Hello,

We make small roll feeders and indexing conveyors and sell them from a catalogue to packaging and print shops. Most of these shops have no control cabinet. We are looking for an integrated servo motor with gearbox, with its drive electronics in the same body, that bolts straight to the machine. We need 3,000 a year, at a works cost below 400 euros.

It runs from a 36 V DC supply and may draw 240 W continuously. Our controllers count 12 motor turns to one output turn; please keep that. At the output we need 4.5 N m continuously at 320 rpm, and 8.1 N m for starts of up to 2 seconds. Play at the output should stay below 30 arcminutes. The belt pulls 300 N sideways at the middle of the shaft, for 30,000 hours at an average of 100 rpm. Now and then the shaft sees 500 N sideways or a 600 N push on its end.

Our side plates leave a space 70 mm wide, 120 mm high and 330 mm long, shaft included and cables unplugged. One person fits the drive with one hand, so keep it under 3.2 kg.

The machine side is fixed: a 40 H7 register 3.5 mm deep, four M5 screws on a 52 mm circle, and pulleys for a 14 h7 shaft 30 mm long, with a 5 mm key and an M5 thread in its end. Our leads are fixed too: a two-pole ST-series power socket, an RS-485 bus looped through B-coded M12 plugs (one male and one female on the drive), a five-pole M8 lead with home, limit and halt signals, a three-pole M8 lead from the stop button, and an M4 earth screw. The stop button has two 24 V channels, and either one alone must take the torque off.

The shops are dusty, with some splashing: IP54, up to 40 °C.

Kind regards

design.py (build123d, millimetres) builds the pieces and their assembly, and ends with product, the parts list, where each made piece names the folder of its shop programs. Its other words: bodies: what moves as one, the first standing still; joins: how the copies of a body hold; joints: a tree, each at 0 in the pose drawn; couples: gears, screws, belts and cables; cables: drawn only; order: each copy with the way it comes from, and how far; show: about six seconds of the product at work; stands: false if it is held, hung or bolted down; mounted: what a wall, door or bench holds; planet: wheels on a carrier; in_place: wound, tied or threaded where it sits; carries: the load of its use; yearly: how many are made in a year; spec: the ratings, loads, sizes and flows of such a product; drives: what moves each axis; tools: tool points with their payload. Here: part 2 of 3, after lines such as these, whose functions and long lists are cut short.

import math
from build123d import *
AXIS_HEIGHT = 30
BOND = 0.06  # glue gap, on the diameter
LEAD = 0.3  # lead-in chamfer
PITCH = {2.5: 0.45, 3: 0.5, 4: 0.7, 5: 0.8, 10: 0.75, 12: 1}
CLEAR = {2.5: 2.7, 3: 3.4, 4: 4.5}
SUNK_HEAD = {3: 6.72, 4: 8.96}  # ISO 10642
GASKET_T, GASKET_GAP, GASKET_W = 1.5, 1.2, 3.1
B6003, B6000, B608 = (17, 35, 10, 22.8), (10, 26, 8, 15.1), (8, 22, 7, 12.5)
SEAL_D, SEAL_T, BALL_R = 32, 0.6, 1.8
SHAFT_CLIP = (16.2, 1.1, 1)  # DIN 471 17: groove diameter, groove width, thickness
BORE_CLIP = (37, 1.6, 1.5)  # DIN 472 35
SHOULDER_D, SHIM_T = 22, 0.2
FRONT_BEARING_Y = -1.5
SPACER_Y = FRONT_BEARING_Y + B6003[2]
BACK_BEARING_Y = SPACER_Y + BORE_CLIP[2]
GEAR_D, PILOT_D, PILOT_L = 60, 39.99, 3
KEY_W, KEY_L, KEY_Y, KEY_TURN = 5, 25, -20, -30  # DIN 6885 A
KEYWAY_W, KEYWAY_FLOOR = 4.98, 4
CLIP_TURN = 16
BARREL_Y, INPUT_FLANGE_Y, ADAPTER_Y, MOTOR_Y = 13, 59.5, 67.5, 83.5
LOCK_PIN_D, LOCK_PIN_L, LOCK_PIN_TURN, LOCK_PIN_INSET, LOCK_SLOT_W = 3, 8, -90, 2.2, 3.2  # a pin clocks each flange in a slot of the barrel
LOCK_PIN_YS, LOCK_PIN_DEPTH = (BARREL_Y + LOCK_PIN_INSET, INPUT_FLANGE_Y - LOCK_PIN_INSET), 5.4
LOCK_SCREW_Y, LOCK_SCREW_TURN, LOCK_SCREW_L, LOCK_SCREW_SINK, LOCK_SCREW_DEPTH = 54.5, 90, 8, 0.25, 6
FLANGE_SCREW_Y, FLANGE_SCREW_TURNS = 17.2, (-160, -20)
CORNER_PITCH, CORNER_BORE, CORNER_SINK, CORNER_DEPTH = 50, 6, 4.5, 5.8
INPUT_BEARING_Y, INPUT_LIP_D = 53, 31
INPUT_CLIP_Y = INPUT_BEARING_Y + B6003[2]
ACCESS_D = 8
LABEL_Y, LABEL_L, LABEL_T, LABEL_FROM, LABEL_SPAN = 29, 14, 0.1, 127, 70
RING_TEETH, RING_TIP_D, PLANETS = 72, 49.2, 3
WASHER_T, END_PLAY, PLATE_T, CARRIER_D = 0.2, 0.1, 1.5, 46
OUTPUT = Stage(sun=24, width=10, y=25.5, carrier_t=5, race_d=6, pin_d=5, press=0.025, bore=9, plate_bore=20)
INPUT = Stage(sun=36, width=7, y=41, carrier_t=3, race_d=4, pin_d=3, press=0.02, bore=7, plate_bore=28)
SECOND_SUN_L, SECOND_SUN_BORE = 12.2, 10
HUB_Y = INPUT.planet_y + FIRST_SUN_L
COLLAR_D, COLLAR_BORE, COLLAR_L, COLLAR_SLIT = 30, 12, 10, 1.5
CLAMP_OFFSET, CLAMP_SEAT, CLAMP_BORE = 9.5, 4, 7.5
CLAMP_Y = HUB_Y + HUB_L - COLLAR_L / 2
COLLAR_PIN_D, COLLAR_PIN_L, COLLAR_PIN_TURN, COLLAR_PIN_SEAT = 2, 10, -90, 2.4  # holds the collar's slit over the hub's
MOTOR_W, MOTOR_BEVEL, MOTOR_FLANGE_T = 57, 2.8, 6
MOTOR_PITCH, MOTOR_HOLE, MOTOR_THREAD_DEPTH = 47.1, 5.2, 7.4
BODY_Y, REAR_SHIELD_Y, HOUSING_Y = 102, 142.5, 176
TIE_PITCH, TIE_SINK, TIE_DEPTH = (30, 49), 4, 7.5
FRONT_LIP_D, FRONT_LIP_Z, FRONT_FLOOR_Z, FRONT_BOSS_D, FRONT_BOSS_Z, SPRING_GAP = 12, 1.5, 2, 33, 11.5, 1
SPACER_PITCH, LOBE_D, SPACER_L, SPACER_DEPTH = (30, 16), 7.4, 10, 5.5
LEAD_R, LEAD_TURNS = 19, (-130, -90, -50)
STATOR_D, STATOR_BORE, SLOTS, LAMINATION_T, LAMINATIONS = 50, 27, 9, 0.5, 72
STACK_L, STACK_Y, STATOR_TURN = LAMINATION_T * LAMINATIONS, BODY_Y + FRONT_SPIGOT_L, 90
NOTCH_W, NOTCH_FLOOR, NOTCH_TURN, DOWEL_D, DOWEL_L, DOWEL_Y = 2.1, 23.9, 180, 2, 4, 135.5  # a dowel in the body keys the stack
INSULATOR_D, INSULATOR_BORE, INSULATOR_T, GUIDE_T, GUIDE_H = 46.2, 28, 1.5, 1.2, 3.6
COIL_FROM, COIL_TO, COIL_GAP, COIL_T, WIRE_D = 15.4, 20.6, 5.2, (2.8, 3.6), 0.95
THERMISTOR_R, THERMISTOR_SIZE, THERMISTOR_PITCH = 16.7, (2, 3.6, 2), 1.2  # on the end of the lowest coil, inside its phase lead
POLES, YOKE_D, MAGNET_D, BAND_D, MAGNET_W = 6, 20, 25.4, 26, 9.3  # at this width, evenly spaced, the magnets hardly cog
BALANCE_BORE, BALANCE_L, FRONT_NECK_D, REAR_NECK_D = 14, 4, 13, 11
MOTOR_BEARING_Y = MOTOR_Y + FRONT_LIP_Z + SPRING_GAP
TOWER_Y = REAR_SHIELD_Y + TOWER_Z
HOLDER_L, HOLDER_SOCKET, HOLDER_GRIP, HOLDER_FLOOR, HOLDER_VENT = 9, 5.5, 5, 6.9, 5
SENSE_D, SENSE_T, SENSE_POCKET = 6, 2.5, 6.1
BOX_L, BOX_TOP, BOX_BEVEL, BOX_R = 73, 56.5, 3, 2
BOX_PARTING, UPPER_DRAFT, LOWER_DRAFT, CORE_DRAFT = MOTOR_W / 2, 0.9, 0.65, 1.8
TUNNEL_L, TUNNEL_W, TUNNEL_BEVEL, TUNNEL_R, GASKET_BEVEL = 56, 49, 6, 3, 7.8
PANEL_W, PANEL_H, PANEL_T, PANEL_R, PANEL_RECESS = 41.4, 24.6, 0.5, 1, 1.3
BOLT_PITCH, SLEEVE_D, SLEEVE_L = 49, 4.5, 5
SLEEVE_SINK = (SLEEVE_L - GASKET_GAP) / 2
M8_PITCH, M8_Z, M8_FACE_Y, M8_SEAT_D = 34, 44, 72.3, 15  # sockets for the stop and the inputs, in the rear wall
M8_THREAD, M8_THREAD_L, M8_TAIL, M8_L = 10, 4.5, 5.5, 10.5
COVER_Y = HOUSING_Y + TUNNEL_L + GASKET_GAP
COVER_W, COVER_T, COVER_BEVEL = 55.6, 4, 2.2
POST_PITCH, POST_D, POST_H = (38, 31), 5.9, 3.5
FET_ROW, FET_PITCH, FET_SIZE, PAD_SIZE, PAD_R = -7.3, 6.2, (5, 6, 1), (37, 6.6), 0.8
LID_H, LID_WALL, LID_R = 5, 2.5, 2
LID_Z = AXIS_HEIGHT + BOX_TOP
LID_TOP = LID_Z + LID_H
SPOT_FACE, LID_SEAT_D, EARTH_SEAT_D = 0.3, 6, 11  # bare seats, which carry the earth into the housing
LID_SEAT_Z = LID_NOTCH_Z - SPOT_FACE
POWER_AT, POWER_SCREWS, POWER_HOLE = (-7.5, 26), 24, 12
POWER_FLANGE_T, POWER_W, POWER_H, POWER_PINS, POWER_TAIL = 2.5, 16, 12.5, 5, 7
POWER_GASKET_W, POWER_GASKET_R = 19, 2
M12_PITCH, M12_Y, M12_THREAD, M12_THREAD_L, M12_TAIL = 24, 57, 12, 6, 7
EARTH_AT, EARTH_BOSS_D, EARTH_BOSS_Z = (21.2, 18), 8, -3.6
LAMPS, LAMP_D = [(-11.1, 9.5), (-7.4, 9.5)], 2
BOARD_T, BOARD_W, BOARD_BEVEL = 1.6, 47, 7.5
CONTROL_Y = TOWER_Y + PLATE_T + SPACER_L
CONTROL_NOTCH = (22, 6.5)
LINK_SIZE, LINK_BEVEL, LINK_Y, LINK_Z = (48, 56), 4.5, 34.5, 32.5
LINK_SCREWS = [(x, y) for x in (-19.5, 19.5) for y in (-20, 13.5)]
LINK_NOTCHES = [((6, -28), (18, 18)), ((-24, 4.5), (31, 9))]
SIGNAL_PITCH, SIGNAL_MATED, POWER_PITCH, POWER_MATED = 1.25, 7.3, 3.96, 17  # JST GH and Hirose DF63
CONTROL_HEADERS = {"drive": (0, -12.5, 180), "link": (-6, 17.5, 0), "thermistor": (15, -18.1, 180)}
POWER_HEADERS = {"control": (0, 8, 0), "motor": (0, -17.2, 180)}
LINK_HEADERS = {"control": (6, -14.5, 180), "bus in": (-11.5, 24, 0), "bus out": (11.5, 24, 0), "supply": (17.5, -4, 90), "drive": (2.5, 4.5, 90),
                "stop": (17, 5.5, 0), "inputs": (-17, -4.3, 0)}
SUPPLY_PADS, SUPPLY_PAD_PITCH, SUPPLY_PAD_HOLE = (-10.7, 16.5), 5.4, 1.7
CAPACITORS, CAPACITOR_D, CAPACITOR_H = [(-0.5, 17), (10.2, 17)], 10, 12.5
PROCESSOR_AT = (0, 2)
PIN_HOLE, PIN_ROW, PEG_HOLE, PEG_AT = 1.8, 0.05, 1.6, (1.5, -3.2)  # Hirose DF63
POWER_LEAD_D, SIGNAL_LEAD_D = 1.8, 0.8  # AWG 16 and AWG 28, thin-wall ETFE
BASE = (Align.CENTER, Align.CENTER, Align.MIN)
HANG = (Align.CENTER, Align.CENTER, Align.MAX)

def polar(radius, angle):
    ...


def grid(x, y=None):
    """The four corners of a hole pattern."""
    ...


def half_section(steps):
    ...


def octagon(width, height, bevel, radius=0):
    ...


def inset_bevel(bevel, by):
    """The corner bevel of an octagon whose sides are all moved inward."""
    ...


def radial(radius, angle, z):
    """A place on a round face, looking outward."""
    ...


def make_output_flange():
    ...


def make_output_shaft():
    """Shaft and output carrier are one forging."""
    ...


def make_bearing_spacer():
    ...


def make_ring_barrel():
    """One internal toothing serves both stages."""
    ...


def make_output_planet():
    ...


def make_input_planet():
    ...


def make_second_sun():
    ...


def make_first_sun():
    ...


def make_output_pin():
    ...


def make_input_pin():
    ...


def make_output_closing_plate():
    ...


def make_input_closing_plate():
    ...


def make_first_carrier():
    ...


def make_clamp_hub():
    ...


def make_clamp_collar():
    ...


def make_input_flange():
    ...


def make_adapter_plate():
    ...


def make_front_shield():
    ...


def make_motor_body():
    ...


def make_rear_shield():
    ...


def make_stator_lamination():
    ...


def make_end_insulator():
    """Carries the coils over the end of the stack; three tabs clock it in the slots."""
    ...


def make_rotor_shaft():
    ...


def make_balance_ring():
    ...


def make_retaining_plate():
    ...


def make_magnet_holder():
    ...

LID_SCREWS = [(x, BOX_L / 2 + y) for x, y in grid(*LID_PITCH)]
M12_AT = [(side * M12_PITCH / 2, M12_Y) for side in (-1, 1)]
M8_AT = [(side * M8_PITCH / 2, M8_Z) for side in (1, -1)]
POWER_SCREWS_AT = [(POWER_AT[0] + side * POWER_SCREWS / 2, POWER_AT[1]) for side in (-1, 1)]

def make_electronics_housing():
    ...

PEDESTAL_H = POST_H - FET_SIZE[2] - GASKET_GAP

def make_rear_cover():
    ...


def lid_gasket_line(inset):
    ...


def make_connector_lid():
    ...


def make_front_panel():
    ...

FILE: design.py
def make_lid_gasket():
    with BuildPart() as gasket:
        with BuildSketch():
            add(lid_gasket_line(0))
            add(lid_gasket_line(GASKET_W), mode=Mode.SUBTRACT)
        extrude(amount=GASKET_T)
    return gasket.part


def make_housing_gasket():
    """It lies between the four locating sleeves."""
    with BuildPart() as gasket:
        with BuildSketch():
            add(octagon(TUNNEL_W + 2 * GASKET_W, TUNNEL_W + 2 * GASKET_W, inset_bevel(GASKET_BEVEL, -GASKET_W), TUNNEL_R + GASKET_W))
            add(octagon(TUNNEL_W, TUNNEL_W, GASKET_BEVEL, TUNNEL_R), mode=Mode.SUBTRACT)
        extrude(amount=GASKET_T)
    return gasket.part


def make_plug_gasket():
    with BuildPart() as gasket:
        with BuildSketch():
            RectangleRounded(POWER_GASKET_W, POWER_GASKET_W, POWER_GASKET_R)
            Circle(POWER_HOLE / 2, mode=Mode.SUBTRACT)
        extrude(amount=GASKET_T)
    return gasket.part


def make_thermal_pad():
    with BuildPart() as pad:
        with BuildSketch():
            RectangleRounded(*PAD_SIZE, PAD_R)
        extrude(amount=GASKET_T)
    return pad.part


# ================================================================ Boards
def header_holes(place, ways):
    """The pins and the polarising peg of a DF63 header."""
    with Locations(Location(place[:2], place[2])):
        with Locations((0, PIN_ROW)), GridLocations(POWER_PITCH, 0, ways, 1):
            Hole(PIN_HOLE / 2)
        with Locations((-(ways - 1) * POWER_PITCH / 2 - PEG_AT[0], PEG_AT[1])):
            Hole(PEG_HOLE / 2)


def make_control_board():
    with BuildPart() as board:
        with BuildSketch():
            add(octagon(BOARD_W, BOARD_W, BOARD_BEVEL))
            with Locations((0, -BOARD_W / 2)):
                RectangleRounded(CONTROL_NOTCH[0], 2 * CONTROL_NOTCH[1], 1.5, mode=Mode.SUBTRACT)
        extrude(amount=BOARD_T)
        with Locations(*grid(*SPACER_PITCH)):
            Hole(3.2 / 2)
    return board.part


def make_power_board():
    with BuildPart() as board:
        extrude(octagon(BOARD_W, BOARD_W, BOARD_BEVEL), BOARD_T)
        with Locations(*grid(*POST_PITCH)):
            Hole(CLEAR[2.5] / 2)
        with Locations(SUPPLY_PADS), GridLocations(SUPPLY_PAD_PITCH, 0, 2, 1):
            Hole(SUPPLY_PAD_HOLE / 2)
        header_holes(POWER_HEADERS["motor"], 3)
    return board.part


def make_connection_board():
    with BuildPart() as board:
        with BuildSketch():
            add(octagon(*LINK_SIZE, LINK_BEVEL))
            for place, size in LINK_NOTCHES:
                with Locations(place):
                    RectangleRounded(*size, 1.5, mode=Mode.SUBTRACT)
        extrude(amount=BOARD_T)
        with Locations(*LINK_SCREWS):
            Hole(CLEAR[2.5] / 2)
        header_holes(LINK_HEADERS["supply"], 2)
        header_holes(LINK_HEADERS["drive"], 2)
    return board.part


# ================================================================ Bought parts
def make_tube(bore, outside, length):
    with BuildPart() as tube:
        Cylinder(outside / 2, length, align=BASE)
        Hole(bore / 2)
    return tube.part


def make_block(x, y, z):
    with BuildPart() as block:
        Box(x, y, z, align=BASE)
    return block.part


def make_round(d, length, edge):
    with BuildPart() as rod:
        Cylinder(d / 2, length, align=BASE)
        chamfer(rod.edges().filter_by(GeomType.CIRCLE), edge)
    return rod.part


def make_inner_ring(size):
    bore, _, width, shoulder = size
    with BuildPart() as ring:
        revolve(half_section([(bore, 0, LEAD), (shoulder, 0), (shoulder, width), (bore, width, LEAD)]), Axis.Z)
        with Locations((0, 0, width / 2)):
            Torus(shoulder / 2 + 1, BALL_R + 0.02, mode=Mode.SUBTRACT)
    return ring.part


def make_outer_ring(size, sealed=False):
    _, outside, width, shoulder = size
    with BuildPart() as ring:
        revolve(half_section([(shoulder + 0.4, 0), (outside, 0, LEAD), (outside, width, LEAD), (shoulder + 0.4, width)]), Axis.Z)
        with Locations((0, 0, width / 2)):
            Torus(shoulder / 2 + 1, BALL_R)  # the row of balls
        if sealed:
            Hole(SEAL_D / 2, SEAL_T + 0.2)
    return ring.part


def make_shaft_circlip():
    """DIN 471, with its gap on +x."""
    groove, _, thickness = SHAFT_CLIP
    with BuildPart() as clip:
        with BuildSketch():
            with Locations((-0.4, 0)):
                Circle(groove / 2 + 2.1)
            with Locations(polar(groove / 2 + 1.9, 19), polar(groove / 2 + 1.9, -19)):
                Circle(2)
                Circle(0.85, mode=Mode.SUBTRACT)
            Circle(groove / 2, mode=Mode.SUBTRACT)
            with Locations((groove / 2, 0)):
                Rectangle(10, 2.8, mode=Mode.SUBTRACT)
        extrude(amount=thickness)
    return clip.part


def make_bore_circlip():
    """DIN 472, with its gap on +x."""
    groove, _, thickness = BORE_CLIP
    with BuildPart() as clip:
        with BuildSketch():
            Circle(groove / 2)
            with Locations((0.7, 0)):
                Circle(groove / 2 - 2.7, mode=Mode.SUBTRACT)
            with Locations(polar(groove / 2 - 3, 22), polar(groove / 2 - 3, -22)):
                Circle(2.4)
                Circle(1.25, mode=Mode.SUBTRACT)
            with Locations((groove / 2, 0)):
                Rectangle(12, 7.4, mode=Mode.SUBTRACT)
        extrude(amount=thickness)
    return clip.part


def make_wave_spring():
    """Three waves; it pushes the rotor's rear bearing against the retaining plate."""
    thickness = 0.3
    rise = (SPRING_GAP + 0.2 - thickness) / 2
    rims = [Edge.make_spline([Vector(*polar(r, a), rise * (1 + math.cos(math.radians(3 * a)))) for a in range(0, 360, 10)], periodic=True)
            for r in (B6000[1] / 2 - 2.5, B6000[1] / 2 - 0.4)]
    with BuildPart() as spring:
        add(Solid.extrude(Face.make_surface_from_curves(*rims), (0, 0, thickness)))
    return spring.part


def make_key():
    with BuildPart() as key:
        with BuildSketch():
            SlotOverall(KEY_L, KEY_W)
        extrude(amount=KEY_W)
        chamfer(key.edges().filter_by(Plane.XY), 0.2)
    return key.part


def make_label():
    with BuildPart() as label:
        revolve(half_section([(GEAR_D, 0), (GEAR_D + 2 * LABEL_T, 0), (GEAR_D + 2 * LABEL_T, LABEL_L), (GEAR_D, LABEL_L)]), Axis.Z, LABEL_SPAN)
        fillet(label.edges().sort_by(SortBy.LENGTH)[:4], 1.5)
    return label.part


def make_access_plug():
    barbs = [corner for z in (-5, -3.5) for corner in ((ACCESS_D - 0.4, z), (ACCESS_D + 0.3, z + 1.5))]
    with BuildPart() as plug:
        revolve(half_section([(0, -0.5), (ACCESS_D - 2, -0.5), (ACCESS_D - 2, -5), *barbs, (ACCESS_D - 0.4, -2), (ACCESS_D, -1.5), (ACCESS_D, 0),
                              (ACCESS_D + 2, 0), (ACCESS_D + 2, 0.5, 0.2), (0, 0.5)]), Axis.Z)
    return plug.part


def make_coil():
    """Sixteen turns on a slot liner, deeper where the slot is wider; z runs outward along the tooth."""
    length = STACK_L + 2 * INSULATOR_T
    with BuildPart() as coil:
        for z, t in zip((0, COIL_TO - COIL_FROM), COIL_T):
            with BuildSketch(Plane.XY.offset(z)):
                RectangleRounded(length + 2 * t, COIL_GAP + 2 * t, t + 0.3)
        loft()
        with BuildSketch():
            RectangleRounded(length, COIL_GAP, 0.3)
        extrude(amount=COIL_TO - COIL_FROM, mode=Mode.SUBTRACT)
    return coil.part


def make_pole_magnet():
    with BuildPart() as magnet:
        with BuildSketch():
            Circle(MAGNET_D / 2)
            Circle((YOKE_D + BOND) / 2, mode=Mode.SUBTRACT)
            Rectangle(MAGNET_D, MAGNET_W, align=(Align.MIN, Align.CENTER), mode=Mode.INTERSECT)
        extrude(amount=STACK_L - 0.1)
    return magnet.part


def shank(d, length):
    return [(0, -length), (d, -length, 0.12 * d), (d, 0)]


def hex_socket(across, top, depth):
    with BuildSketch(Plane.XY.offset(top)) as socket:
        RegularPolygon(across / 2, 6, major_radius=False)
    extrude(socket.sketch, -depth, mode=Mode.SUBTRACT)


def make_cap_screw(d, length):
    head, key = {3: (5.5, 2.5), 4: (7, 3)}[d]
    with BuildPart() as screw:
        revolve(half_section([*shank(d, length), (head, 0), (head, d, 0.1 * d), (0, d)]), Axis.Z)
        hex_socket(key, d, 0.55 * d)
    return screw.part


def make_motor_screw():
    """M4 x 14 with a captive plain washer and spring washer."""
    with BuildPart() as screw:
        revolve(half_section([*shank(4, 12), (8, 0), (8, 0.8), (7.4, 0.8), (7.4, 2), (7, 2), (7, 6, 0.4), (0, 6)]), Axis.Z)
        hex_socket(3, 6, 2.2)
    return screw.part


def make_sunk_screw(d):
    key, socket = {3: (2, 1.3), 4: (2.5, 1.8)}[d]
    with BuildPart() as screw:
        revolve(half_section([*shank(d, LOCK_SCREW_L)[:2], (d, (d - SUNK_HEAD[d]) / 2), (SUNK_HEAD[d], 0), (0, 0)]), Axis.Z)
        hex_socket(key, 0, socket)
    return screw.part


def make_pan_screw(d, length):
    head, height = {2.5: (5, 2.1), 3: (5.6, 2.4), 4: (8, 3.1)}[d]
    with BuildPart() as screw:
        revolve(half_section([*shank(d, length), (head, 0), (head, height), (0, height)]), Axis.Z)
        fillet(screw.edges().filter_by(GeomType.CIRCLE).sort_by(Axis.Z)[-1], height / 2)
        with Locations((0, 0, height)):
            for turn in (0, 90):
                Box(head / 2, d / 5, 0.6 * height, rotation=(0, 0, turn), align=HANG, mode=Mode.SUBTRACT)
    return screw.part


EARTH_CLAMP_H = 1.8


def make_earth_clamp():
    """A saddle washer that takes the earth wire under either side."""
    with BuildPart() as clamp:
        Box(7.6, 7.6, EARTH_CLAMP_H, align=BASE)
        fillet(clamp.edges().filter_by(Axis.Y).group_by(Axis.Z)[-1], 1)
        Box(6, 7.6, EARTH_CLAMP_H - 0.9, align=BASE, mode=Mode.SUBTRACT)
        Hole(4.3 / 2)
    return clamp.part


def make_board_spacer():
    with BuildPart() as spacer:
        with BuildSketch():
            RegularPolygon(5.5 / 2, 6, major_radius=False)
        extrude(amount=SPACER_L)
        Cylinder(3 / 2, 6, align=HANG)
        with Locations((0, 0, SPACER_L)):
            Hole(3 / 2, 6)
    return spacer.part


def make_light_pipe():
    length = LID_TOP - AXIS_HEIGHT - LINK_Z - BOARD_T - 1.5
    with BuildPart() as pipe:
        revolve(half_section([(0, -length), (LAMP_D - 0.2, -length), (LAMP_D - 0.2, -3), (LAMP_D - BOND, -2.4), (LAMP_D - BOND, 0),
                              (LAMP_D + 0.5, 0), (LAMP_D + 0.5, 0.9), (0, 0.9)]), Axis.Z)
        fillet(pipe.edges().filter_by(GeomType.CIRCLE).sort_by(Axis.Z)[-1], 0.7)
    return pipe.part


def make_power_inlet():
    """Two-pole panel plug of the ST series; the socket's bail hooks on the round lugs."""
    with BuildPart() as inlet:
        with BuildSketch() as flange:
            Polygon((16, -4), (16, 4), (8.5, 13), (-8.5, 13), (-16, 4), (-16, -4), (-8.5, -13), (8.5, -13), align=None)
            fillet(flange.vertices(), 2)
        extrude(amount=POWER_FLANGE_T)
        with BuildSketch():
            RectangleRounded(POWER_W, POWER_W, 0.6)
        extrude(amount=POWER_H)
        with BuildSketch():
            RectangleRounded(POWER_GASKET_W + 0.8, POWER_GASKET_W + 0.8, 2.4)
        extrude(amount=GASKET_GAP, mode=Mode.SUBTRACT)
        with Locations((0, 0, GASKET_GAP)):
            Cylinder(POWER_HOLE / 2 - 0.4, 4, align=HANG)
        with Locations((0, 0, 7)):
            Cylinder(1.8, POWER_W + 4, rotation=(90, 0, 0))
        fillet(inlet.edges(Select.LAST).filter_by(GeomType.CIRCLE).filter_by(lambda edge: abs(edge.center().Y) > POWER_W / 2 + 1), 1)
        with BuildSketch(Plane.XY.offset(POWER_FLANGE_T)):
            RectangleRounded(12.4, 12, 1)
        extrude(amount=POWER_H, mode=Mode.SUBTRACT)
        with GridLocations(0, POWER_PINS, 1, 2):
            Hole(0.8)
        with GridLocations(POWER_SCREWS, 0, 2, 1):
            Hole(CLEAR[2.5] / 2 + 0.1)
    return inlet.part


def m12_shell(outside):
    """A panel connector's shell: mounting thread, hexagon with an O-ring groove, and the given barrel."""
    with BuildPart() as shell:
        with BuildSketch():
            RegularPolygon(17 / 2, 6, major_radius=False)
            Circle(5.5, mode=Mode.SUBTRACT)
        extrude(amount=2.5)
        Hole(16.2 / 2, 1.15)
        revolve(half_section([(9, -M12_THREAD_L), (M12_THREAD, -M12_THREAD_L, 0.5), (M12_THREAD, 2.5), *outside, (9, 4)]), Axis.Z)
    return shell.part


def make_bus_in_shell():
    """M12 x 1 male, IEC 61076-2-101."""
    return m12_shell([(15, 2.5), (15, 5, 0.5), (12, 5), (12, 14, 0.3), (11.2, 14), (11.2, 16), (10, 16), (10, 4)])


def make_bus_out_shell():
    """M12 x 1 female, IEC 61076-2-101."""
    return m12_shell([(13.4, 2.5), (13.4, 3), (14.6, 3, 0.3), (14.6, 4, 0.3), (13.4, 4), (13.4, 4.5), (14.2, 4.5, 0.3), (14.2, 5.5, 0.3),
                      (13.5, 5.5), (13.5, 11.5, 0.2), (12, 11.5), (12, 4)])


def make_bus_in_insert():
    with BuildPart() as insert:
        revolve(half_section([(0, -M12_TAIL), (9, -M12_TAIL), (9, 4), (10, 4), (10, 16), (8.4, 16), (8.4, 7), (0, 7)]), Axis.Z)
        with Locations((0, 0, 7)):
            with Locations((0, 0), *grid(3.5)):
                Cylinder(0.5, 6.5, align=BASE)
            with Locations((0, 4.2)):
                Cylinder(0.7, 9, align=BASE)
    return insert.part


def make_bus_out_insert():
    with BuildPart() as insert:
        revolve(half_section([(0, -M12_TAIL), (9, -M12_TAIL), (9, 4), (8.2, 4), (8.2, 12.8, 0.4), (0, 12.8)]), Axis.Z)
        with Locations((0, 0, 12.8)), Locations((0, 0), *grid(3.5), (0, 4.1)):
            Hole(0.6, 7)
    return insert.part


def make_signal_shell():
    """M8 x 1 male, IEC 61076-2-104: mounting thread, hexagon with an O-ring groove, and barrel."""
    with BuildPart() as shell:
        with BuildSketch():
            RegularPolygon(13 / 2, 6, major_radius=False)
            Circle(3.5, mode=Mode.SUBTRACT)
        extrude(amount=3)
        Hole(12.6 / 2, 0.8)
        revolve(half_section([(6.4, -M8_THREAD_L), (M8_THREAD, -M8_THREAD_L, 0.4), (M8_THREAD, 3), (8, 3), (8, M8_L, 0.4), (6.4, M8_L)]), Axis.Z)
    return shell.part


def make_signal_insert(poles):
    with BuildPart() as insert:
        revolve(half_section([(0, -M8_TAIL), (6.4, -M8_TAIL), (6.4, 4), (0, 4)]), Axis.Z)
        with Locations((0, 0, 4)), PolarLocations(1.7, poles, -30, 300):
            Cylinder(0.5, 5, align=BASE)
    return insert.part


def header_size(ways, heavy):
    """Width, depth, height, wall and mated height of a DF63 (heavy) or GH board header."""
    return ((ways - 1) * POWER_PITCH + 4.7, 8, 11, 0.8, POWER_MATED) if heavy else ((ways - 1) * SIGNAL_PITCH + 4.5, 4.3, 4.1, 0.6, SIGNAL_MATED)


def make_header(ways, heavy=False):
    """Shrouded, with a key rib and a window for the plug's latch."""
    width, depth, height, wall, _ = header_size(ways, heavy)
    with BuildPart() as header:
        Box(width, depth, height, align=BASE)
        with Locations((0, 0, 2 * wall)):
            Box(width - 2 * wall, depth - 2 * wall, height, align=BASE, mode=Mode.SUBTRACT)
        with Locations((width / 2 - wall, depth / 2 - wall, 0)):
            Box(1, 1, height, align=BASE)
        with Locations((0, -depth / 2, height - 0.9)):
            Box(3.2, 3 * wall, 1.3, align=HANG, mode=Mode.SUBTRACT)
    return header.part


def make_plug(ways, heavy=False):
    width, depth, height, wall, mated = header_size(ways, heavy)
    side = wall + 0.05 - depth / 2
    with BuildPart() as plug:
        with Locations((0, 0, 2 * wall)):
            Box(width - 2 * wall - 0.1, -2 * side, mated - 2 * wall, align=BASE)
        with Locations((width / 2 - wall, depth / 2 - wall, 0)):
            Box(1.2, 1.2, mated, align=BASE, mode=Mode.SUBTRACT)
        with BuildSketch(Plane.YZ):
            Polygon((side, height - 2.1), (side, height - 0.95), (side - 0.4, height - 0.95), align=None)
        extrude(amount=1.5, both=True)
    return plug.part


# ================================================================ Places
AXIS = Plane((0, 0, AXIS_HEIGHT), x_dir=(-1, 0, 0), z_dir=(0, 1, 0)).location
FLIP = Rot(180, 0, 0)


def at(y, turn=0, across=(0, 0)):
    """A place on the axis: the piece's z points to the rear, and its y up."""
    return AXIS * Location((0, 0, y), (0, 0, turn)) * Pos(*across)


def orbit(stage, y):
    return [at(y, KEY_TURN + k * 360 / PLANETS, (stage.orbit, 0)) for k in range(PLANETS)]


def on_lid(place, z=0):
    return Location((place[0], HOUSING_Y + place[1], LID_TOP + z))


def on_board(board, place):
    return board * Location((place[0], place[1], BOARD_T), (0, 0, place[2] if len(place) > 2 else 0))


def coil_end(radius, side):
    """How far along the axis the coils reach at this radius, on the front (-1) or the rear (1) side."""
    depth = COIL_T[0] + (COIL_T[1] - COIL_T[0]) * (radius - COIL_FROM) / (COIL_TO - COIL_FROM)
    return STACK_Y + STACK_L / 2 + side * (STACK_L / 2 + INSULATOR_T + depth)


CONTROL_BOARD = at(CONTROL_Y)
POWER_BOARD = at(COVER_Y - POST_H) * Rot(0, 180, 0)
LINK_BOARD = Location((0, HOUSING_Y + LINK_Y, AXIS_HEIGHT + LINK_Z))
FETS = [((k - 2.5) * FET_PITCH, FET_ROW) for k in range(6)]
SIGNAL_PLUGS = [on_board(CONTROL_BOARD, CONTROL_HEADERS["drive"]), on_board(CONTROL_BOARD, CONTROL_HEADERS["link"]),
                on_board(POWER_BOARD, POWER_HEADERS["control"]), on_board(LINK_BOARD, LINK_HEADERS["control"])]
BUS_PLUGS = [on_board(LINK_BOARD, LINK_HEADERS[name]) for name in ("bus in", "bus out")]
SUPPLY_PLUGS = [on_board(LINK_BOARD, LINK_HEADERS[name]) for name in ("supply", "drive")]
STOP_PLUG, INPUT_PLUG = (on_board(LINK_BOARD, LINK_HEADERS[name]) for name in ("stop", "inputs"))
STOP_SOCKET, INPUT_SOCKET = (at(HOUSING_Y + M8_FACE_Y, 0, (-x, z)) for x, z in M8_AT)
MOTOR_PLUG = on_board(POWER_BOARD, POWER_HEADERS["motor"])
PANEL = Location((0, HOUSING_Y + PANEL_RECESS, LID_Z), (90 - UPPER_DRAFT, 0, 0)) * Pos(0, -PANEL_H / 2 - 0.2)
TOOTH_TURNS = [LEAD_TURNS[0] + k * 360 / SLOTS for k in range(SLOTS)]
COIL_SLOPE = math.degrees(math.atan2(COIL_T[1] - COIL_T[0], COIL_TO - COIL_FROM))
THERMISTOR = at(coil_end(THERMISTOR_R, 1), TOOTH_TURNS[1], (THERMISTOR_R, 0)) * Rot(0, -COIL_SLOPE, 0)
THERMISTOR_PLUG = on_board(CONTROL_BOARD, CONTROL_HEADERS["thermistor"])
POWER_PINS_AT = [(POWER_AT[0], POWER_AT[1] + side * POWER_PINS / 2) for side in (-1, 1)]

if __name__ == "__main__":
    inner_6003, outer_6003 = make_inner_ring(B6003), make_outer_ring(B6003, sealed=True)
    bearing_seal = make_tube(B6003[3] + 0.1, SEAL_D, SEAL_T)
    gear_bearings = [at(FRONT_BEARING_Y), at(BACK_BEARING_Y), at(INPUT_BEARING_Y)]
    shaft_circlip, bore_circlip, lock_pin = make_shaft_circlip(), make_bore_circlip(), make_tube(1.8, LOCK_PIN_D + 0.04, LOCK_PIN_L)
    output_planet, input_planet, output_pin, input_pin = make_output_planet(), make_input_planet(), make_output_pin(), make_input_pin()
    output_needles, input_needles = (make_tube(s.race_d + 0.02, s.bore, s.width) for s in (OUTPUT, INPUT))
    output_washer, input_washer = (make_tube(s.race_d + 0.05, 2 * s.race_d + 1, WASHER_T) for s in (OUTPUT, INPUT))
    lamination, end_insulator, coil = make_stator_lamination(), make_end_insulator(), make_coil()
    pole_magnet, balance_ring, flange_screw = make_pole_magnet(), make_balance_ring(), make_sunk_screw(3)
    adapter_screw, tie_screw, housing_screw, motor_screw = make_cap_screw(3, 8), make_cap_screw(3, 60), make_cap_screw(3, 70), make_motor_screw()
    lid_screw, spacer_screw, board_screw, inlet_screw = make_pan_screw(3, 8), make_pan_screw(3, 6), make_pan_screw(2.5, 6), make_pan_screw(2.5, 6)
    sleeve, housing_gasket, board_spacer, light_pipe = make_tube(3.2, SLEEVE_D - 0.04, SLEEVE_L), make_housing_gasket(), make_board_spacer(), make_light_pipe()
    mosfet, capacitor = make_block(*FET_SIZE), make_round(CAPACITOR_D, CAPACITOR_H, 0.4)
    signal_header, signal_plug, bus_header, bus_plug = make_header(12), make_plug(12), make_header(4), make_plug(4)
    supply_header, supply_plug = make_header(2, heavy=True), make_plug(2, heavy=True)
    power_contact, o_ring = make_round(1.6, POWER_TAIL + POWER_H - 1.5, 0.4), Torus(13.5 / 2, 0.75)
    signal_shell, signal_o_ring = make_signal_shell(), Torus(11 / 2, 0.5)

    assembly = Compound(children=[
        at(0) * make_output_flange(),  # Output flange-1
        at(BARREL_Y) * make_ring_barrel(),  # Ring barrel-1
        at(INPUT_FLANGE_Y) * make_input_flange(),  # Input flange-1
        at(ADAPTER_Y) * make_adapter_plate(),  # Adapter plate-1
        *[AXIS * radial(GEAR_D / 2 - 0.2 - LOCK_PIN_L, LOCK_PIN_TURN, y).location * lock_pin for y in LOCK_PIN_YS],  # Lock pin

        AXIS * radial(GEAR_D / 2 - LOCK_SCREW_SINK, LOCK_SCREW_TURN, LOCK_SCREW_Y).location * make_sunk_screw(4),  # Lock screw-1
        *[AXIS * radial(GEAR_D / 2 - LOCK_SCREW_SINK, turn, FLANGE_SCREW_Y).location * flange_screw for turn in FLANGE_SCREW_TURNS],  # Flange screw
        *[at(INPUT_FLANGE_Y + CORNER_SINK, 0, p) * FLIP * adapter_screw for p in grid(CORNER_PITCH)],  # Adapter screw
        at(CLAMP_Y, 0, (GEAR_D / 2, CLAMP_OFFSET)) * Rot(0, 90, 0) * make_access_plug(),  # Access plug-1
        at(LABEL_Y, LABEL_FROM) * make_label(),  # Label-1
        at(0, KEY_TURN) * make_output_shaft(),  # Output shaft-1
        AXIS * radial(KEYWAY_FLOOR, KEY_TURN, KEY_Y).location * make_key(),  # Key-1
        *[place * inner_6003 for place in gear_bearings],  # Gear bearing inner
        *[place * outer_6003 for place in gear_bearings],  # Gear bearing outer
        *[place * Pos(0, 0, 0.2) * bearing_seal for place in gear_bearings],  # Gear bearing seal
        at(FRONT_BEARING_Y - SHIM_T) * make_tube(B6003[0] + 0.1, SHOULDER_D, SHIM_T),  # Shim-1
        at(SPACER_Y) * make_bearing_spacer(),  # Bearing spacer-1
        at(FRONT_BEARING_Y - SHIM_T - SHAFT_CLIP[2], CLIP_TURN) * shaft_circlip,  # Shaft circlip-1
        at(INPUT_CLIP_Y) * shaft_circlip,  # Shaft circlip-2
        at(SPACER_Y) * bore_circlip,  # Bore circlip-1
        at(INPUT_CLIP_Y + END_PLAY) * bore_circlip,  # Bore circlip-2
        *[place * output_pin for place in orbit(OUTPUT, OUTPUT.y)],  # Output pin
        *[place * output_planet for place in orbit(OUTPUT, OUTPUT.planet_y)],  # Output planet
        *[place * output_needles for place in orbit(OUTPUT, OUTPUT.planet_y)],  # Output needle cage
        *[place * output_washer for y in (0, OUTPUT.span - WASHER_T) for place in orbit(OUTPUT, OUTPUT.y + y)],  # Output thrust washer
        at(OUTPUT.y + OUTPUT.span, KEY_TURN) * make_output_closing_plate(),  # Output closing plate-1
        at(INPUT.y - INPUT.carrier_t - SECOND_SUN_L, KEY_TURN + 180 / OUTPUT.sun) * make_second_sun(),  # Second sun-1
        at(INPUT.y - INPUT.carrier_t, KEY_TURN) * make_first_carrier(),  # First carrier-1
        *[place * input_pin for place in orbit(INPUT, INPUT.y)],  # Input pin
        *[place * input_planet for place in orbit(INPUT, INPUT.planet_y)],  # Input planet
        *[place * input_needles for place in orbit(INPUT, INPUT.planet_y)],  # Input needle cage
        *[place * input_washer for y in (0, INPUT.span - WASHER_T) for place in orbit(INPUT, INPUT.y + y)],  # Input thrust washer
        at(INPUT.y + INPUT.span, KEY_TURN) * make_input_closing_plate(),  # Input closing plate-1
        at(INPUT.planet_y, KEY_TURN + 180 / INPUT.sun) * make_first_sun(),  # First sun-1
        at(HUB_Y) * make_clamp_hub(),  # Clamp hub-1
        at(CLAMP_Y - COLLAR_L / 2) * make_clamp_collar(),  # Clamp collar-1
        at(CLAMP_Y, 0, (CLAMP_SEAT, CLAMP_OFFSET)) * Rot(0, 90, 0) * make_cap_screw(4, 12),  # Clamp screw-1
        AXIS * radial(COLLAR_D / 2 - 0.2 - COLLAR_PIN_L, COLLAR_PIN_TURN, CLAMP_Y).location * make_tube(1.2, COLLAR_PIN_D + 0.04, COLLAR_PIN_L),  # Collar pin-1
        *[at(MOTOR_Y + MOTOR_FLANGE_T, 0, p) * motor_screw for p in grid(MOTOR_PITCH)],  # Motor screw
        at(MOTOR_Y) * make_front_shield(),  # Front shield-1
        at(BODY_Y) * make_motor_body(),  # Motor body-1
        at(REAR_SHIELD_Y) * make_rear_shield(),  # Rear shield-1
        *[at(MOTOR_Y + TIE_SINK, 0, p) * FLIP * tie_screw for p in grid(*TIE_PITCH)],  # Tie screw
        AXIS * radial(NOTCH_FLOOR + 0.2, STATOR_TURN + NOTCH_TURN, DOWEL_Y).location * make_round(DOWEL_D + 0.01, DOWEL_L, 0.2),  # Stator dowel-1
        *[at(STACK_Y + k * LAMINATION_T, STATOR_TURN) * lamination for k in range(LAMINATIONS)],  # Stator lamination
        at(STACK_Y, STATOR_TURN) * FLIP * end_insulator,  # End insulator-1
        at(STACK_Y + STACK_L, STATOR_TURN) * end_insulator,  # End insulator-2
        *[AXIS * radial(COIL_FROM, turn, STACK_Y + STACK_L / 2).location * coil for turn in TOOTH_TURNS],  # Stator coil
        THERMISTOR * make_block(*THERMISTOR_SIZE),  # Winding thermistor-1
        at(MOTOR_Y) * make_rotor_shaft(),  # Rotor shaft-1
        *[at(STACK_Y, k * 360 / POLES) * pole_magnet for k in range(POLES)],  # Rotor magnet
        at(STACK_Y) * make_tube(MAGNET_D, BAND_D, STACK_L),  # Rotor band-1
        at(STACK_Y - BALANCE_L) * balance_ring,  # Balance ring-1
        at(STACK_Y + STACK_L) * balance_ring,  # Balance ring-2
        at(MOTOR_Y + FRONT_LIP_Z) * make_wave_spring(),  # Preload spring-1
        at(MOTOR_BEARING_Y) * make_inner_ring(B6000),  # Front motor bearing inner-1
        at(MOTOR_BEARING_Y) * make_outer_ring(B6000),  # Front motor bearing outer-1
        at(TOWER_Y - B608[2]) * make_inner_ring(B608),  # Rear motor bearing inner-1
        at(TOWER_Y - B608[2]) * make_outer_ring(B608),  # Rear motor bearing outer-1
        at(TOWER_Y) * make_retaining_plate(),  # Retaining plate-1
        at(TOWER_Y) * make_magnet_holder(),  # Magnet holder-1
        at(TOWER_Y + HOLDER_FLOOR) * make_round(SENSE_D, SENSE_T, 0.2),  # Encoder magnet-1
        *[at(TOWER_Y + PLATE_T, 0, p) * board_spacer for p in grid(*SPACER_PITCH)],  # Board spacer
        CONTROL_BOARD * make_control_board(),  # Control board-1
        CONTROL_BOARD * FLIP * make_block(4.4, 5, 1.1),  # Encoder chip-1
        on_board(CONTROL_BOARD, PROCESSOR_AT) * make_block(7, 7, 1.5),  # Processor-1
        *[on_board(CONTROL_BOARD, p) * spacer_screw for p in grid(*SPACER_PITCH)],  # Spacer screw
        Location((0, HOUSING_Y, AXIS_HEIGHT)) * make_electronics_housing(),  # Electronics housing-1
        *[at(y - (GASKET_GAP + GASKET_T) / 2) * housing_gasket for y in (HOUSING_Y, COVER_Y)],  # Housing gasket
        *[at(y - GASKET_GAP - SLEEVE_SINK, 0, p) * sleeve for y in (HOUSING_Y, COVER_Y) for p in grid(BOLT_PITCH)],  # Locating sleeve
        at(COVER_Y) * make_rear_cover(),  # Rear cover-1
        *[at(COVER_Y + COVER_T, 0, p) * housing_screw for p in grid(BOLT_PITCH)],  # Housing screw
        at(COVER_Y - PEDESTAL_H - GASKET_T, 0, (0, FET_ROW)) * make_thermal_pad(),  # Thermal pad-1
        POWER_BOARD * make_power_board(),  # Power board-1
        *[POWER_BOARD * Pos(*p) * FLIP * mosfet for p in FETS],  # MOSFET
        *[on_board(POWER_BOARD, p) * capacitor for p in CAPACITORS],  # Bulk capacitor
        LINK_BOARD * make_connection_board(),  # Connection board-1
        *[on_board(POWER_BOARD, p) * board_screw for p in grid(*POST_PITCH)],  # Board screw
        *[on_board(LINK_BOARD, p) * board_screw for p in LINK_SCREWS],  # Board screw
        *[place * signal_header for place in SIGNAL_PLUGS],  # Signal header
        *[place * signal_plug for place in SIGNAL_PLUGS],  # Signal plug
        *[place * bus_header for place in BUS_PLUGS],  # Bus header
        *[place * bus_plug for place in BUS_PLUGS],  # Bus plug
        *[place * supply_header for place in SUPPLY_PLUGS],  # Supply header
        *[place * supply_plug for place in SUPPLY_PLUGS],  # Supply plug
        STOP_PLUG * make_header(3),  # Stop header-1
        STOP_PLUG * make_plug(3),  # Stop plug-1
        INPUT_PLUG * make_header(5),  # Input header-1
        INPUT_PLUG * make_plug(5),  # Input plug-1
        STOP_SOCKET * signal_shell,  # Stop socket shell-1
        STOP_SOCKET * make_signal_insert(3),  # Stop socket insert-1
        INPUT_SOCKET * signal_shell,  # Input socket shell-1
        INPUT_SOCKET * make_signal_insert(5),  # Input socket insert-1
        *[place * Pos(0, 0, 0.4) * signal_o_ring for place in (STOP_SOCKET, INPUT_SOCKET)],  # Socket O-ring
        MOTOR_PLUG * make_header(3, heavy=True),  # Phase header-1
        MOTOR_PLUG * make_plug(3, heavy=True),  # Phase plug-1
        THERMISTOR_PLUG * make_header(2),  # Thermistor header-1
        THERMISTOR_PLUG * make_plug(2),  # Thermistor plug-1
        PANEL * make_front_panel(),  # Front panel-1
        Location((0, HOUSING_Y + BOX_L / 2, LID_Z + (GASKET_GAP - GASKET_T) / 2)) * make_lid_gasket(),  # Lid gasket-1
        Location((0, HOUSING_Y, LID_Z)) * make_connector_lid(),  # Connector lid-1
        *[on_lid(p, LID_SEAT_Z - LID_H) * lid_screw for p in LID_SCREWS],  # Lid screw
        on_lid(POWER_AT, (GASKET_GAP - GASKET_T) / 2) * make_plug_gasket(),  # Plug gasket-1
        on_lid(POWER_AT) * make_power_inlet(),  # Power inlet-1
        *[on_lid(p, -POWER_TAIL) * power_contact for p in POWER_PINS_AT],  # Power pin
        *[on_lid(p, POWER_FLANGE_T) * inlet_screw for p in POWER_SCREWS_AT],  # Inlet screw
        *[on_lid(p, 0.58) * o_ring for p in M12_AT],  # O-ring
        on_lid(M12_AT[0]) * make_bus_in_shell(),  # Bus in shell-1
        on_lid(M12_AT[0]) * make_bus_in_insert(),  # Bus in insert-1
        on_lid(M12_AT[1]) * make_bus_out_shell(),  # Bus out shell-1
        on_lid(M12_AT[1]) * make_bus_out_insert(),  # Bus out insert-1
        on_lid(EARTH_AT, -SPOT_FACE) * make_earth_clamp(),  # Earth washer-1
        on_lid(EARTH_AT, EARTH_CLAMP_H - SPOT_FACE) * make_pan_screw(4, 6),  # Earth screw-1
        *[on_lid(p) * light_pipe for p in LAMPS],  # Light pipe
    ])

# ================================================================ Product
FRONT, REAR, UP, DOWN, LEFT, RIGHT = [0, -1, 0], [0, 1, 0], [0, 0, 1], [0, 0, -1], [-1, 0, 0], [1, 0, 0]


def copies(name, last, first=1):
    return [f"{name}-{k}" for k in range(first, last + 1)]


def made(name, material, finish, **more):
    return {name: {"folder": name.lower().replace(" ", "_"), "material": material, "finish": finish, **more}}


def bought(what, material, finish, grams, **more):
    return {"bought": what, "material": material, "finish": finish, "grams": grams, **more}


def thread(male, d, start, end):
    return {"male": male, "d": d, "pitch": PITCH[d], "from": [0, 0, start], "to": [0, 0, end]}


def put(what, way=None, travel=30):
    step = {"put": [what] if isinstance(what, str) else what}
    return {**step, "from": way, "travel": travel} if way else step


def outward(turn):
    return [-polar(1, turn)[0], 0, polar(1, turn)[1]]


def gear_bearing(k):
    """A sealed bearing, as its maker delivers it."""
    return {"group": f"bearing {k}", "steps": [put([f"Gear bearing inner-{k}", f"Gear bearing outer-{k}"]), put(f"Gear bearing seal-{k}", FRONT, 5)]}


def carrier_steps(stage):
    return [put(copies(f"{stage} pin", 3), REAR), put(copies(f"{stage} thrust washer", 3), REAR), put(copies(f"{stage} needle cage", 3), REAR),
            put(copies(f"{stage} planet", 3), REAR), put(copies(f"{stage} thrust washer", 6, 4), REAR), put(f"{stage} closing plate-1", REAR)]


def wire(d, colour, *points):
    return {"d": d, "finish": f"{colour} plastic", "through": [["case", list(point), way] for point, way in points]}


def plug_ways(place, ways, heavy=False):
    """Where the wires leave a plug, from left to right or front to rear."""
    pitch, top = (POWER_PITCH, POWER_MATED) if heavy else (SIGNAL_PITCH, SIGNAL_MATED)
    return sorted(((place * Pos((k - (ways - 1) / 2) * pitch, 0, top)).position for k in range(ways)), key=lambda p: p.X + p.Y)


def laid(d, colour, *corners):
    """A lead that runs along straight legs, with bends of three diameters between them."""
    ways = [(b - a).normalized() for a, b in zip(corners, corners[1:])]
    points = [(corners[0], ways[0])]
    for corner, before, after in zip(corners[1:], ways, ways[1:]):
        reach = 3 * d * math.tan(math.radians(before.get_angle(after)) / 2)
        points += [(corner - before * reach, before), (corner + after * reach, after)]
    points.append((corners[-1], ways[-1]))
    apart = [here for here, ahead in zip(points, points[1:]) if (ahead[0] - here[0]).length > 0.3]
    return wire(d, colour, *[(point, list(way)) for point, way in (*apart, points[-1])])


def boxed(x, y, z):
    """A point in the electronics housing, from its front face and the axis."""
    return Vector(x, HOUSING_Y + y, AXIS_HEIGHT + z)


def jumper(first, last, radius, side):
    """The winding wire from one coil round to another."""
    y, a, b = coil_end(radius, side), TOOTH_TURNS[first], TOOTH_TURNS[last]
    start, end = (at(y, turn, (radius, 0)).position for turn in (a + 3, b - 3))
    rise = 3 * WIRE_D
    lead = 3 + math.degrees(rise / radius)
    arc = [(at(y + side * rise, turn, (radius, 0)).position, outward(turn + 90)) for turn in (a + lead, (a + b) / 2, b - lead)]
    return wire(WIRE_D, "#b5682f", (start, [0, side, 0]), *arc, (end, [0, -side, 0]))


def winding_leads():
    radii = [COIL_FROM + 1, (COIL_FROM + COIL_TO) / 2, COIL_TO - 1]
    return [*[jumper(k, k + 3, radii[k % 3], -1) for k in range(SLOTS - 3)], *[jumper(k, k + 1, radii[0], 1) for k in (SLOTS - 3, SLOTS - 2)]]


def phase_leads():
    """Sleeved through the shield's window. Each makes one tall loop, so that the cover can lie face up behind the housing."""
    starts = [at(coil_end(LEAD_R, 1), turn, (LEAD_R, 0)).position for turn in LEAD_TURNS[::-1]]
    front, rear, low, high, leads = 22.5, 33.5, -20, 18, []
    for colour, a, b in zip(("brown", "black", "grey"), starts, plug_ways(MOTOR_PLUG, 3, heavy=True)):
        x = b.X + POWER_PITCH / 2
        leads.append(laid(POWER_LEAD_D, colour, a, a + (0, 10, 0), boxed(x, -2, low), boxed(x, rear, low), boxed(x, rear, high),
                          boxed(b.X, front, high), Vector(b.X, HOUSING_Y + front, b.Z), b))
    return leads


def thermistor_leads():
    """Through the shield's window and the control board's notch, and round to the plug on the board's rear face."""
    leads = []
    for side, b, rear in zip((-1, 1), plug_ways(THERMISTOR_PLUG, 2), (19.6, 18.2)):
        a = (THERMISTOR * Pos(0, side * THERMISTOR_PITCH / 2, THERMISTOR_SIZE[2])).position
        level = b.Z - AXIS_HEIGHT
        leads.append(laid(SIGNAL_LEAD_D, "white", a, a + (0, 12, 0), boxed(a.X, -2, level), boxed(a.X, rear, level), boxed(b.X, rear, level), b))
    return leads


def supply_leads():
    """The inlet's pair makes a loop under the lid, and the power board's pair one beside the boards."""
    front, top, low, leads = 12.3, 56.6, -14, []
    for colour, pin, b, left, level in zip(("red", "blue"), POWER_PINS_AT, plug_ways(SUPPLY_PLUGS[0], 2, heavy=True), (-18.5, -21), (40.8, 43.3)):
        y = b.Y - HOUSING_Y
        leads.append(laid(POWER_LEAD_D, colour, on_lid(pin, -POWER_TAIL).position, boxed(*pin, 48.5), boxed(left, pin[1], 48.5), boxed(left, front, level + 3),
                          boxed(-4.5, front, level), boxed(-4.5, y, level), boxed(6.5, y, level), boxed(6.5, y, top), boxed(b.X, y, top), b))
    for colour, side, b, x in zip(("red", "blue"), (-1, 1), plug_ways(SUPPLY_PLUGS[1], 2, heavy=True), (-19.5, -17)):
        a = on_board(POWER_BOARD, (SUPPLY_PADS[0] + side * SUPPLY_PAD_PITCH / 2, SUPPLY_PADS[1])).position
        y = b.Y - HOUSING_Y
        leads.append(laid(POWER_LEAD_D, colour, a, boxed(a.X, 46.5, SUPPLY_PADS[1]), boxed(x, 46.5, low), boxed(x, 34, low),
                          boxed(-11, y, 20), boxed(-11, y, top), boxed(b.X, y, top), b))
    return leads


# Ways of the folded signal leads, as (y, z) in the housing
DRIVE_FOLD = [(18.2, -12.5), (18.2, 10), (23, 21.5), (36.4, 21.5), (36.4, -9.5), (42, -9.5), (42, 8)]
BUS_FOLD = [(57, 52), (64.3, 52), (64.3, 47), (49.5, 47), (49.5, 56.5), (44.5, 56.5), (44.5, 40.4), (49.5, 40.4), (49.5, 45.4), (58.5, 45.4)]


def signal_leads():
    """The link to the power board is 100 long, and each bus wire over 70: the lid can stand on its rear rim while it is plugged."""
    drive, link, power, connection = (plug_ways(place, 12) for place in SIGNAL_PLUGS)
    leads = [laid(SIGNAL_LEAD_D, "grey", a, *[boxed(a.X, y, z) for y, z in DRIVE_FOLD], b) for a, b in zip(drive, power)]
    leads += [wire(SIGNAL_LEAD_D, "grey", (a, REAR), (a + (0, 3.5, 3.5), UP), (b + (0, -7, -9), UP), (b + (0, -7, 12), UP), (b + (0, -3.5, 15.5), REAR),
                   (b + (0, 0, 12), DOWN), (b, DOWN)) for a, b in zip(link, connection)]
    for plug in BUS_PLUGS:
        leads += [laid(SIGNAL_LEAD_D, colour, on_lid((b.X, M12_Y), -M12_TAIL).position, *[boxed(b.X, y, z) for y, z in BUS_FOLD], b)
                  for colour, b in zip(("brown", "green", "blue", "red"), plug_ways(plug, 4))]
    tail = M8_FACE_Y - M8_TAIL
    for plug, colours in ((STOP_PLUG, ("brown", "blue", "black")), (INPUT_PLUG, ("brown", "white", "black", "grey", "blue"))):
        leads += [laid(SIGNAL_LEAD_D, colour, boxed(b.X, tail, M8_Z), boxed(b.X, 62, M8_Z), boxed(b.X, 62, 51), boxed(b.X, 50, 51),
                       boxed(b.X, b.Y - HOUSING_Y, 45), b) for colour, b in zip(colours, plug_ways(plug, len(colours)))]
    return leads


CAST_GREY, MOTOR_BLACK = "#9a9c9a paint", "#2b2a2b paint"
POWER_INLET = "Hirschmann STASEI 2 panel plug, 2 poles, 16 A"
BUS_IN, BUS_OUT = (f"M12 panel connector, B-coded, {kind}, with leads" for kind in ("male", "female"))
STOP_IN, SIGNALS_IN = (f"M8 panel connector, male, {poles} poles, with leads" for poles in (3, 5))
LINK_HEADER_COPIES = ["Signal header-4", *copies("Bus header", 2), *copies("Supply header", 2), "Stop header-1", "Input header-1"]

product = {
    "name": "Integrated servo drive, 36 V, with 12:1 planetary gearbox",
    "yearly": 3000,
    "pieces": {
        **made("Output flange", "aluminium 6061-T6", "aluminium"),
        **made("Ring barrel", "alloy steel 42CrMo4", "blackened steel"),
        **made("Input flange", "aluminium 6061-T6", "aluminium"),
        **made("Adapter plate", "aluminium 6061-T6", "aluminium"),
        **made("Output shaft", "alloy steel 42CrMo4", "steel"),
        **made("Bearing spacer", "steel C45", "steel"),
        **made("Output pin", "bearing steel 100Cr6", "steel"),
        **made("Input pin", "bearing steel 100Cr6", "steel"),
        **made("Output planet", "case-hardening steel 16MnCr5", "steel"),
        **made("Input planet", "case-hardening steel 16MnCr5", "steel"),
        **made("Second sun", "case-hardening steel 16MnCr5", "steel"),
        **made("First sun", "case-hardening steel 16MnCr5", "steel"),
        **made("Output closing plate", "steel DC01", "steel"),
        **made("Input closing plate", "steel DC01", "steel"),
        **made("First carrier", "alloy steel 42CrMo4", "steel"),
        **made("Clamp hub", "alloy steel 42CrMo4", "steel"),
        **made("Clamp collar", "alloy steel 42CrMo4", "steel"),
        **made("Front shield", "aluminium A380", MOTOR_BLACK),
        **made("Motor body", "aluminium 6063-T6", MOTOR_BLACK),
        **made("Rear shield", "aluminium A380", MOTOR_BLACK),
        **made("Stator lamination", "electrical steel M400-50A", "steel"),  # the strip comes with an insulating coat on both faces
        **made("End insulator", "PA6-GF30 V0", "#e4dcc4 plastic"),
        **made("Rotor shaft", "steel C45", "steel"),
        **made("Balance ring", "brass C360", "brass"),
        **made("Retaining plate", "galvanised steel DX51D", "zinc steel"),
        **made("Magnet holder", "brass C360", "brass"),
        **made("Electronics housing", "aluminium A380", CAST_GREY),
        **made("Rear cover", "aluminium A380", CAST_GREY),
        **made("Connector lid", "aluminium A380", CAST_GREY),
        **made("Front panel", "aluminium 5052-H32", "#a29d8c paint"),
        **made("Housing gasket", "rubber NBR", "black rubber"),
        **made("Lid gasket", "rubber NBR", "black rubber"),
        **made("Plug gasket", "rubber NBR", "black rubber"),
        **made("Thermal pad", "silicone", "#7fa6c9 plastic"),
        **made("Control board", "FR4", "green"),
        **made("Power board", "FR4", "green"),
        **made("Connection board", "FR4", "green"),
        "Gear bearing inner": {"bought": "BEARING 6003"},
        "Gear bearing outer": {"bought": "BEARING 6003"},
        "Gear bearing seal": bought("2RS lip seal, as fitted in the 6003 by its maker", "rubber NBR", "black rubber", 0.4),
        "Front motor bearing inner": {"bought": "BEARING 6000"},
        "Front motor bearing outer": {"bought": "BEARING 6000"},
        "Rear motor bearing inner": {"bought": "BEARING 608"},
        "Rear motor bearing outer": {"bought": "BEARING 608"},
        "Output needle cage": bought("needle roller cage K 6x9x10 TN", "steel", "steel", 1.1),
        "Input needle cage": bought("needle roller cage K 4x7x7 TN", "steel", "steel", 0.5),
        "Output thrust washer": bought("hardened shim washer 6x13x0.2", "spring steel", "steel", 0.16),
        "Input thrust washer": bought("hardened shim washer 4x9x0.2", "spring steel", "steel", 0.08),
        "Shim": bought("shim washer 17x22x0.2", "spring steel", "steel", 0.24),
        "Shaft circlip": bought("circlip DIN 471 17x1", "spring steel", "blackened steel", 0.8, flexible=True),
        "Bore circlip": bought("circlip DIN 472 35x1.5", "spring steel", "blackened steel", 3.5, flexible=True),
        "Preload spring": bought("wave washer for a 26 mm bearing, free height 2, 38 N at 1", "spring steel", "blackened steel", 0.4, flexible=True),
        "Key": bought("parallel key DIN 6885 A 5x5x25", "steel C45", "steel", 4.7),
        "Lock pin": bought("spring pin ISO 8752 3x8", "spring steel", "blackened steel", 0.3),
        "Collar pin": bought("spring pin ISO 8752 2x10", "spring steel", "blackened steel", 0.16),
        "Stator dowel": {"bought": "ISO2338 2x4"},
        "Access plug": bought("barbed blanking cap for an 8 mm hole", "LDPE", "black plastic", 0.2, flexible=True),
        "Label": bought("self-adhesive polyester label 37x14", "PET", "#d8d8d6 plastic", 0.1),
        "Stator coil": bought("enamelled copper wire 0.95, class F, 16 turns on a slot liner", "copper", "copper", 10),
        "Winding thermistor": bought("NTC thermistor 10 kohm, 155 C, with insulated leads", "epoxy", "black plastic", 0.04),
        "Rotor magnet": bought("NdFeB N38SH arc magnet 9.3x2.7x36", "NdFeB", "nickel", 6.9),
        "Rotor band": bought("aramid cord, wound on wet with epoxy", "aramid cord", "#c9a83a plastic", 1.2),
        "Encoder magnet": {"bought": "MAGNET 6x2.5"},  # magnetised across its diameter
        "Lock screw": {"bought": "ISO10642 M4x8", "finish": "blackened steel"},
        "Flange screw": {"bought": "ISO10642 M3x8", "finish": "blackened steel"},
        "Adapter screw": {"bought": "ISO4762 M3x8", "finish": "blackened steel"},
        "Clamp screw": {"bought": "ISO4762 M4x12", "finish": "blackened steel"},
        "Tie screw": {"bought": "ISO4762 M3x60"},
        "Housing screw": {"bought": "ISO4762 M3x70"},
        "Lid screw": {"bought": "ISO7045 M3x8"},
        "Spacer screw": {"bought": "ISO7045 M3x6"},
        "Board screw": {"bought": "ISO7045 M2.5x6"},
        "Inlet screw": {"bought": "ISO7045 M2.5x6"},
        "Earth screw": {"bought": "ISO7045 M4x6"},
        "Motor screw": bought("socket cap screw M4x14 with captive washers, DIN 6900", "steel", "zinc steel", 2.8, threads=[thread(True, 4, 0, -12)]),
        "Earth washer": bought("saddle washer M4, DIN 46282", "brass", "nickel", 0.5),
        "Board spacer": bought("hexagon spacer M3x10, male-female", "brass", "nickel", 2.2,
                               threads=[thread(True, 3, 0, -6), thread(False, 3, SPACER_L, SPACER_L - 6)]),
        "Locating sleeve": bought("spacer sleeve 4.5x3.2x5", "steel", "zinc steel", 0.3),
        "O-ring": {"bought": "ORING 12x1.5"},
        "Socket O-ring": {"bought": "ORING 10x1"},
        "Light pipe": bought("light pipe 2x26 with a head", "PC", "#e8e8e0 plastic", 0.1),
        "Power inlet": bought(POWER_INLET, "PA6", "#858585 plastic", 4),
        "Power pin": bought(POWER_INLET, "brass", "nickel", 0.3),
        "Bus in shell": bought(BUS_IN, "brass", "nickel", 10, threads=[thread(True, M12_THREAD, 0, -M12_THREAD_L)]),
        "Bus in insert": bought(BUS_IN, "PA6", "black plastic", 2),
        "Bus out shell": bought(BUS_OUT, "brass", "nickel", 9, threads=[thread(True, M12_THREAD, 0, -M12_THREAD_L)]),
        "Bus out insert": bought(BUS_OUT, "PA6", "black plastic", 2),
        "Stop socket shell": bought(STOP_IN, "brass", "nickel", 4.5, threads=[thread(True, M8_THREAD, 0, -M8_THREAD_L)]),
        "Stop socket insert": bought(STOP_IN, "PA6", "black plastic", 0.6),
        "Input socket shell": bought(SIGNALS_IN, "brass", "nickel", 4.5, threads=[thread(True, M8_THREAD, 0, -M8_THREAD_L)]),
        "Input socket insert": bought(SIGNALS_IN, "PA6", "black plastic", 0.6),
        "Encoder chip": bought("AS5047D 14-bit magnetic encoder chip, 3.3 V", "epoxy", "black plastic", 0.06),
        "Processor": bought("STM32G431CBT3 microcontroller chip, 3.3 V, 125 C", "epoxy", "black plastic", 0.2),
        "MOSFET": bought("BSC072N08NS5 MOSFET, 80 V, 0.3 W loss", "epoxy", "black plastic", 0.1),
        "Bulk capacitor": bought("hybrid polymer capacitor 100 uF 63 V, 10x12.5, 2.6 A ripple", "aluminium", "#1d2a55 plastic", 1.4),
        "Signal header": bought("JST GH header BM12B-GHS", "PA6", "#ece6d4 plastic", 0.4),
        "Signal plug": bought("JST GH plug GHR-12V-S", "PA6", "white plastic", 0.3),
        "Bus header": bought("JST GH header BM04B-GHS", "PA6", "#ece6d4 plastic", 0.2),
        "Bus plug": bought("JST GH plug GHR-04V-S", "PA6", "white plastic", 0.1),
        "Stop header": bought("JST GH header BM03B-GHS", "PA6", "#ece6d4 plastic", 0.2),
        "Stop plug": bought("JST GH plug GHR-03V-S", "PA6", "white plastic", 0.1),
        "Input header": bought("JST GH header BM05B-GHS", "PA6", "#ece6d4 plastic", 0.2),
        "Input plug": bought("JST GH plug GHR-05V-S", "PA6", "white plastic", 0.1),
        "Thermistor header": bought("JST GH header BM02B-GHS", "PA6", "#ece6d4 plastic", 0.1),
        "Thermistor plug": bought("JST GH plug GHR-02V-S", "PA6", "white plastic", 0.1),
        "Supply header": bought("Hirose DF63M-2P-3.96DSA header, 15 A with AWG 16", "PBT", "black plastic", 0.9),
        "Supply plug": bought("Hirose DF63-2S-3.96C plug, 15 A with AWG 16", "PBT", "black plastic", 0.9),
        "Phase header": bought("Hirose DF63M-3P-3.96DSA header, 12 A with AWG 16", "PBT", "black plastic", 1.3),
        "Phase plug": bought("Hirose DF63-3S-3.96C plug, 12 A with AWG 16", "PBT", "black plastic", 1.3),
    },
    "bodies": {
        "case": ["Output flange-1"],
        "output": ["Output shaft-1", "Key-1", "Shim-1", "Shaft circlip-1", "Bearing spacer-1", *copies("Gear bearing inner", 2),
                   *copies("Output pin", 3), *copies("Output thrust washer", 6), "Output closing plate-1"],
        "first carrier": ["First carrier-1", "Second sun-1", *copies("Input pin", 3), *copies("Input thrust washer", 6), "Input closing plate-1"],
        "rotor": ["Rotor shaft-1", *copies("Rotor magnet", POLES), "Rotor band-1", *copies("Balance ring", 2), "Front motor bearing inner-1",
                  "Rear motor bearing inner-1", "Magnet holder-1", "Encoder magnet-1", "Clamp hub-1", "Clamp collar-1", "Clamp screw-1",
                  "Collar pin-1", "First sun-1", "Gear bearing inner-3", "Shaft circlip-2"],
        **{f"{stage.lower()} planet {k}": [f"{stage} planet-{k}", f"{stage} needle cage-{k}"] for stage in ("Output", "Input") for k in (1, 2, 3)},
    },
    "joins": [
        ["Output flange-1", "Ring barrel-1", "glue"], ["Input flange-1", "Ring barrel-1", "glue"],  # retaining compound, which also seals; it lets go at 250 C
        ["Lock pin-1", "Output flange-1", "press"], ["Lock pin-2", "Input flange-1", "press"],
        ["Access plug-1", "Adapter plate-1", "press"], ["Label-1", "Ring barrel-1", "glue"], ["Key-1", "Output shaft-1", "press"],
        *[[f"Gear bearing inner-{k}", shaft, "press"] for k, shaft in ((1, "Output shaft-1"), (2, "Output shaft-1"), (3, "Clamp hub-1"))],
        *[[f"Gear bearing seal-{k}", f"Gear bearing outer-{k}", "press"] for k in (1, 2, 3)],
        *[[f"{socket} insert-1", f"{socket} shell-1", "press"] for socket in ("Bus in", "Bus out", "Stop socket", "Input socket")],
        ["Shaft circlip-1", "Output shaft-1", "snap"], ["Shaft circlip-2", "Clamp hub-1", "snap"],
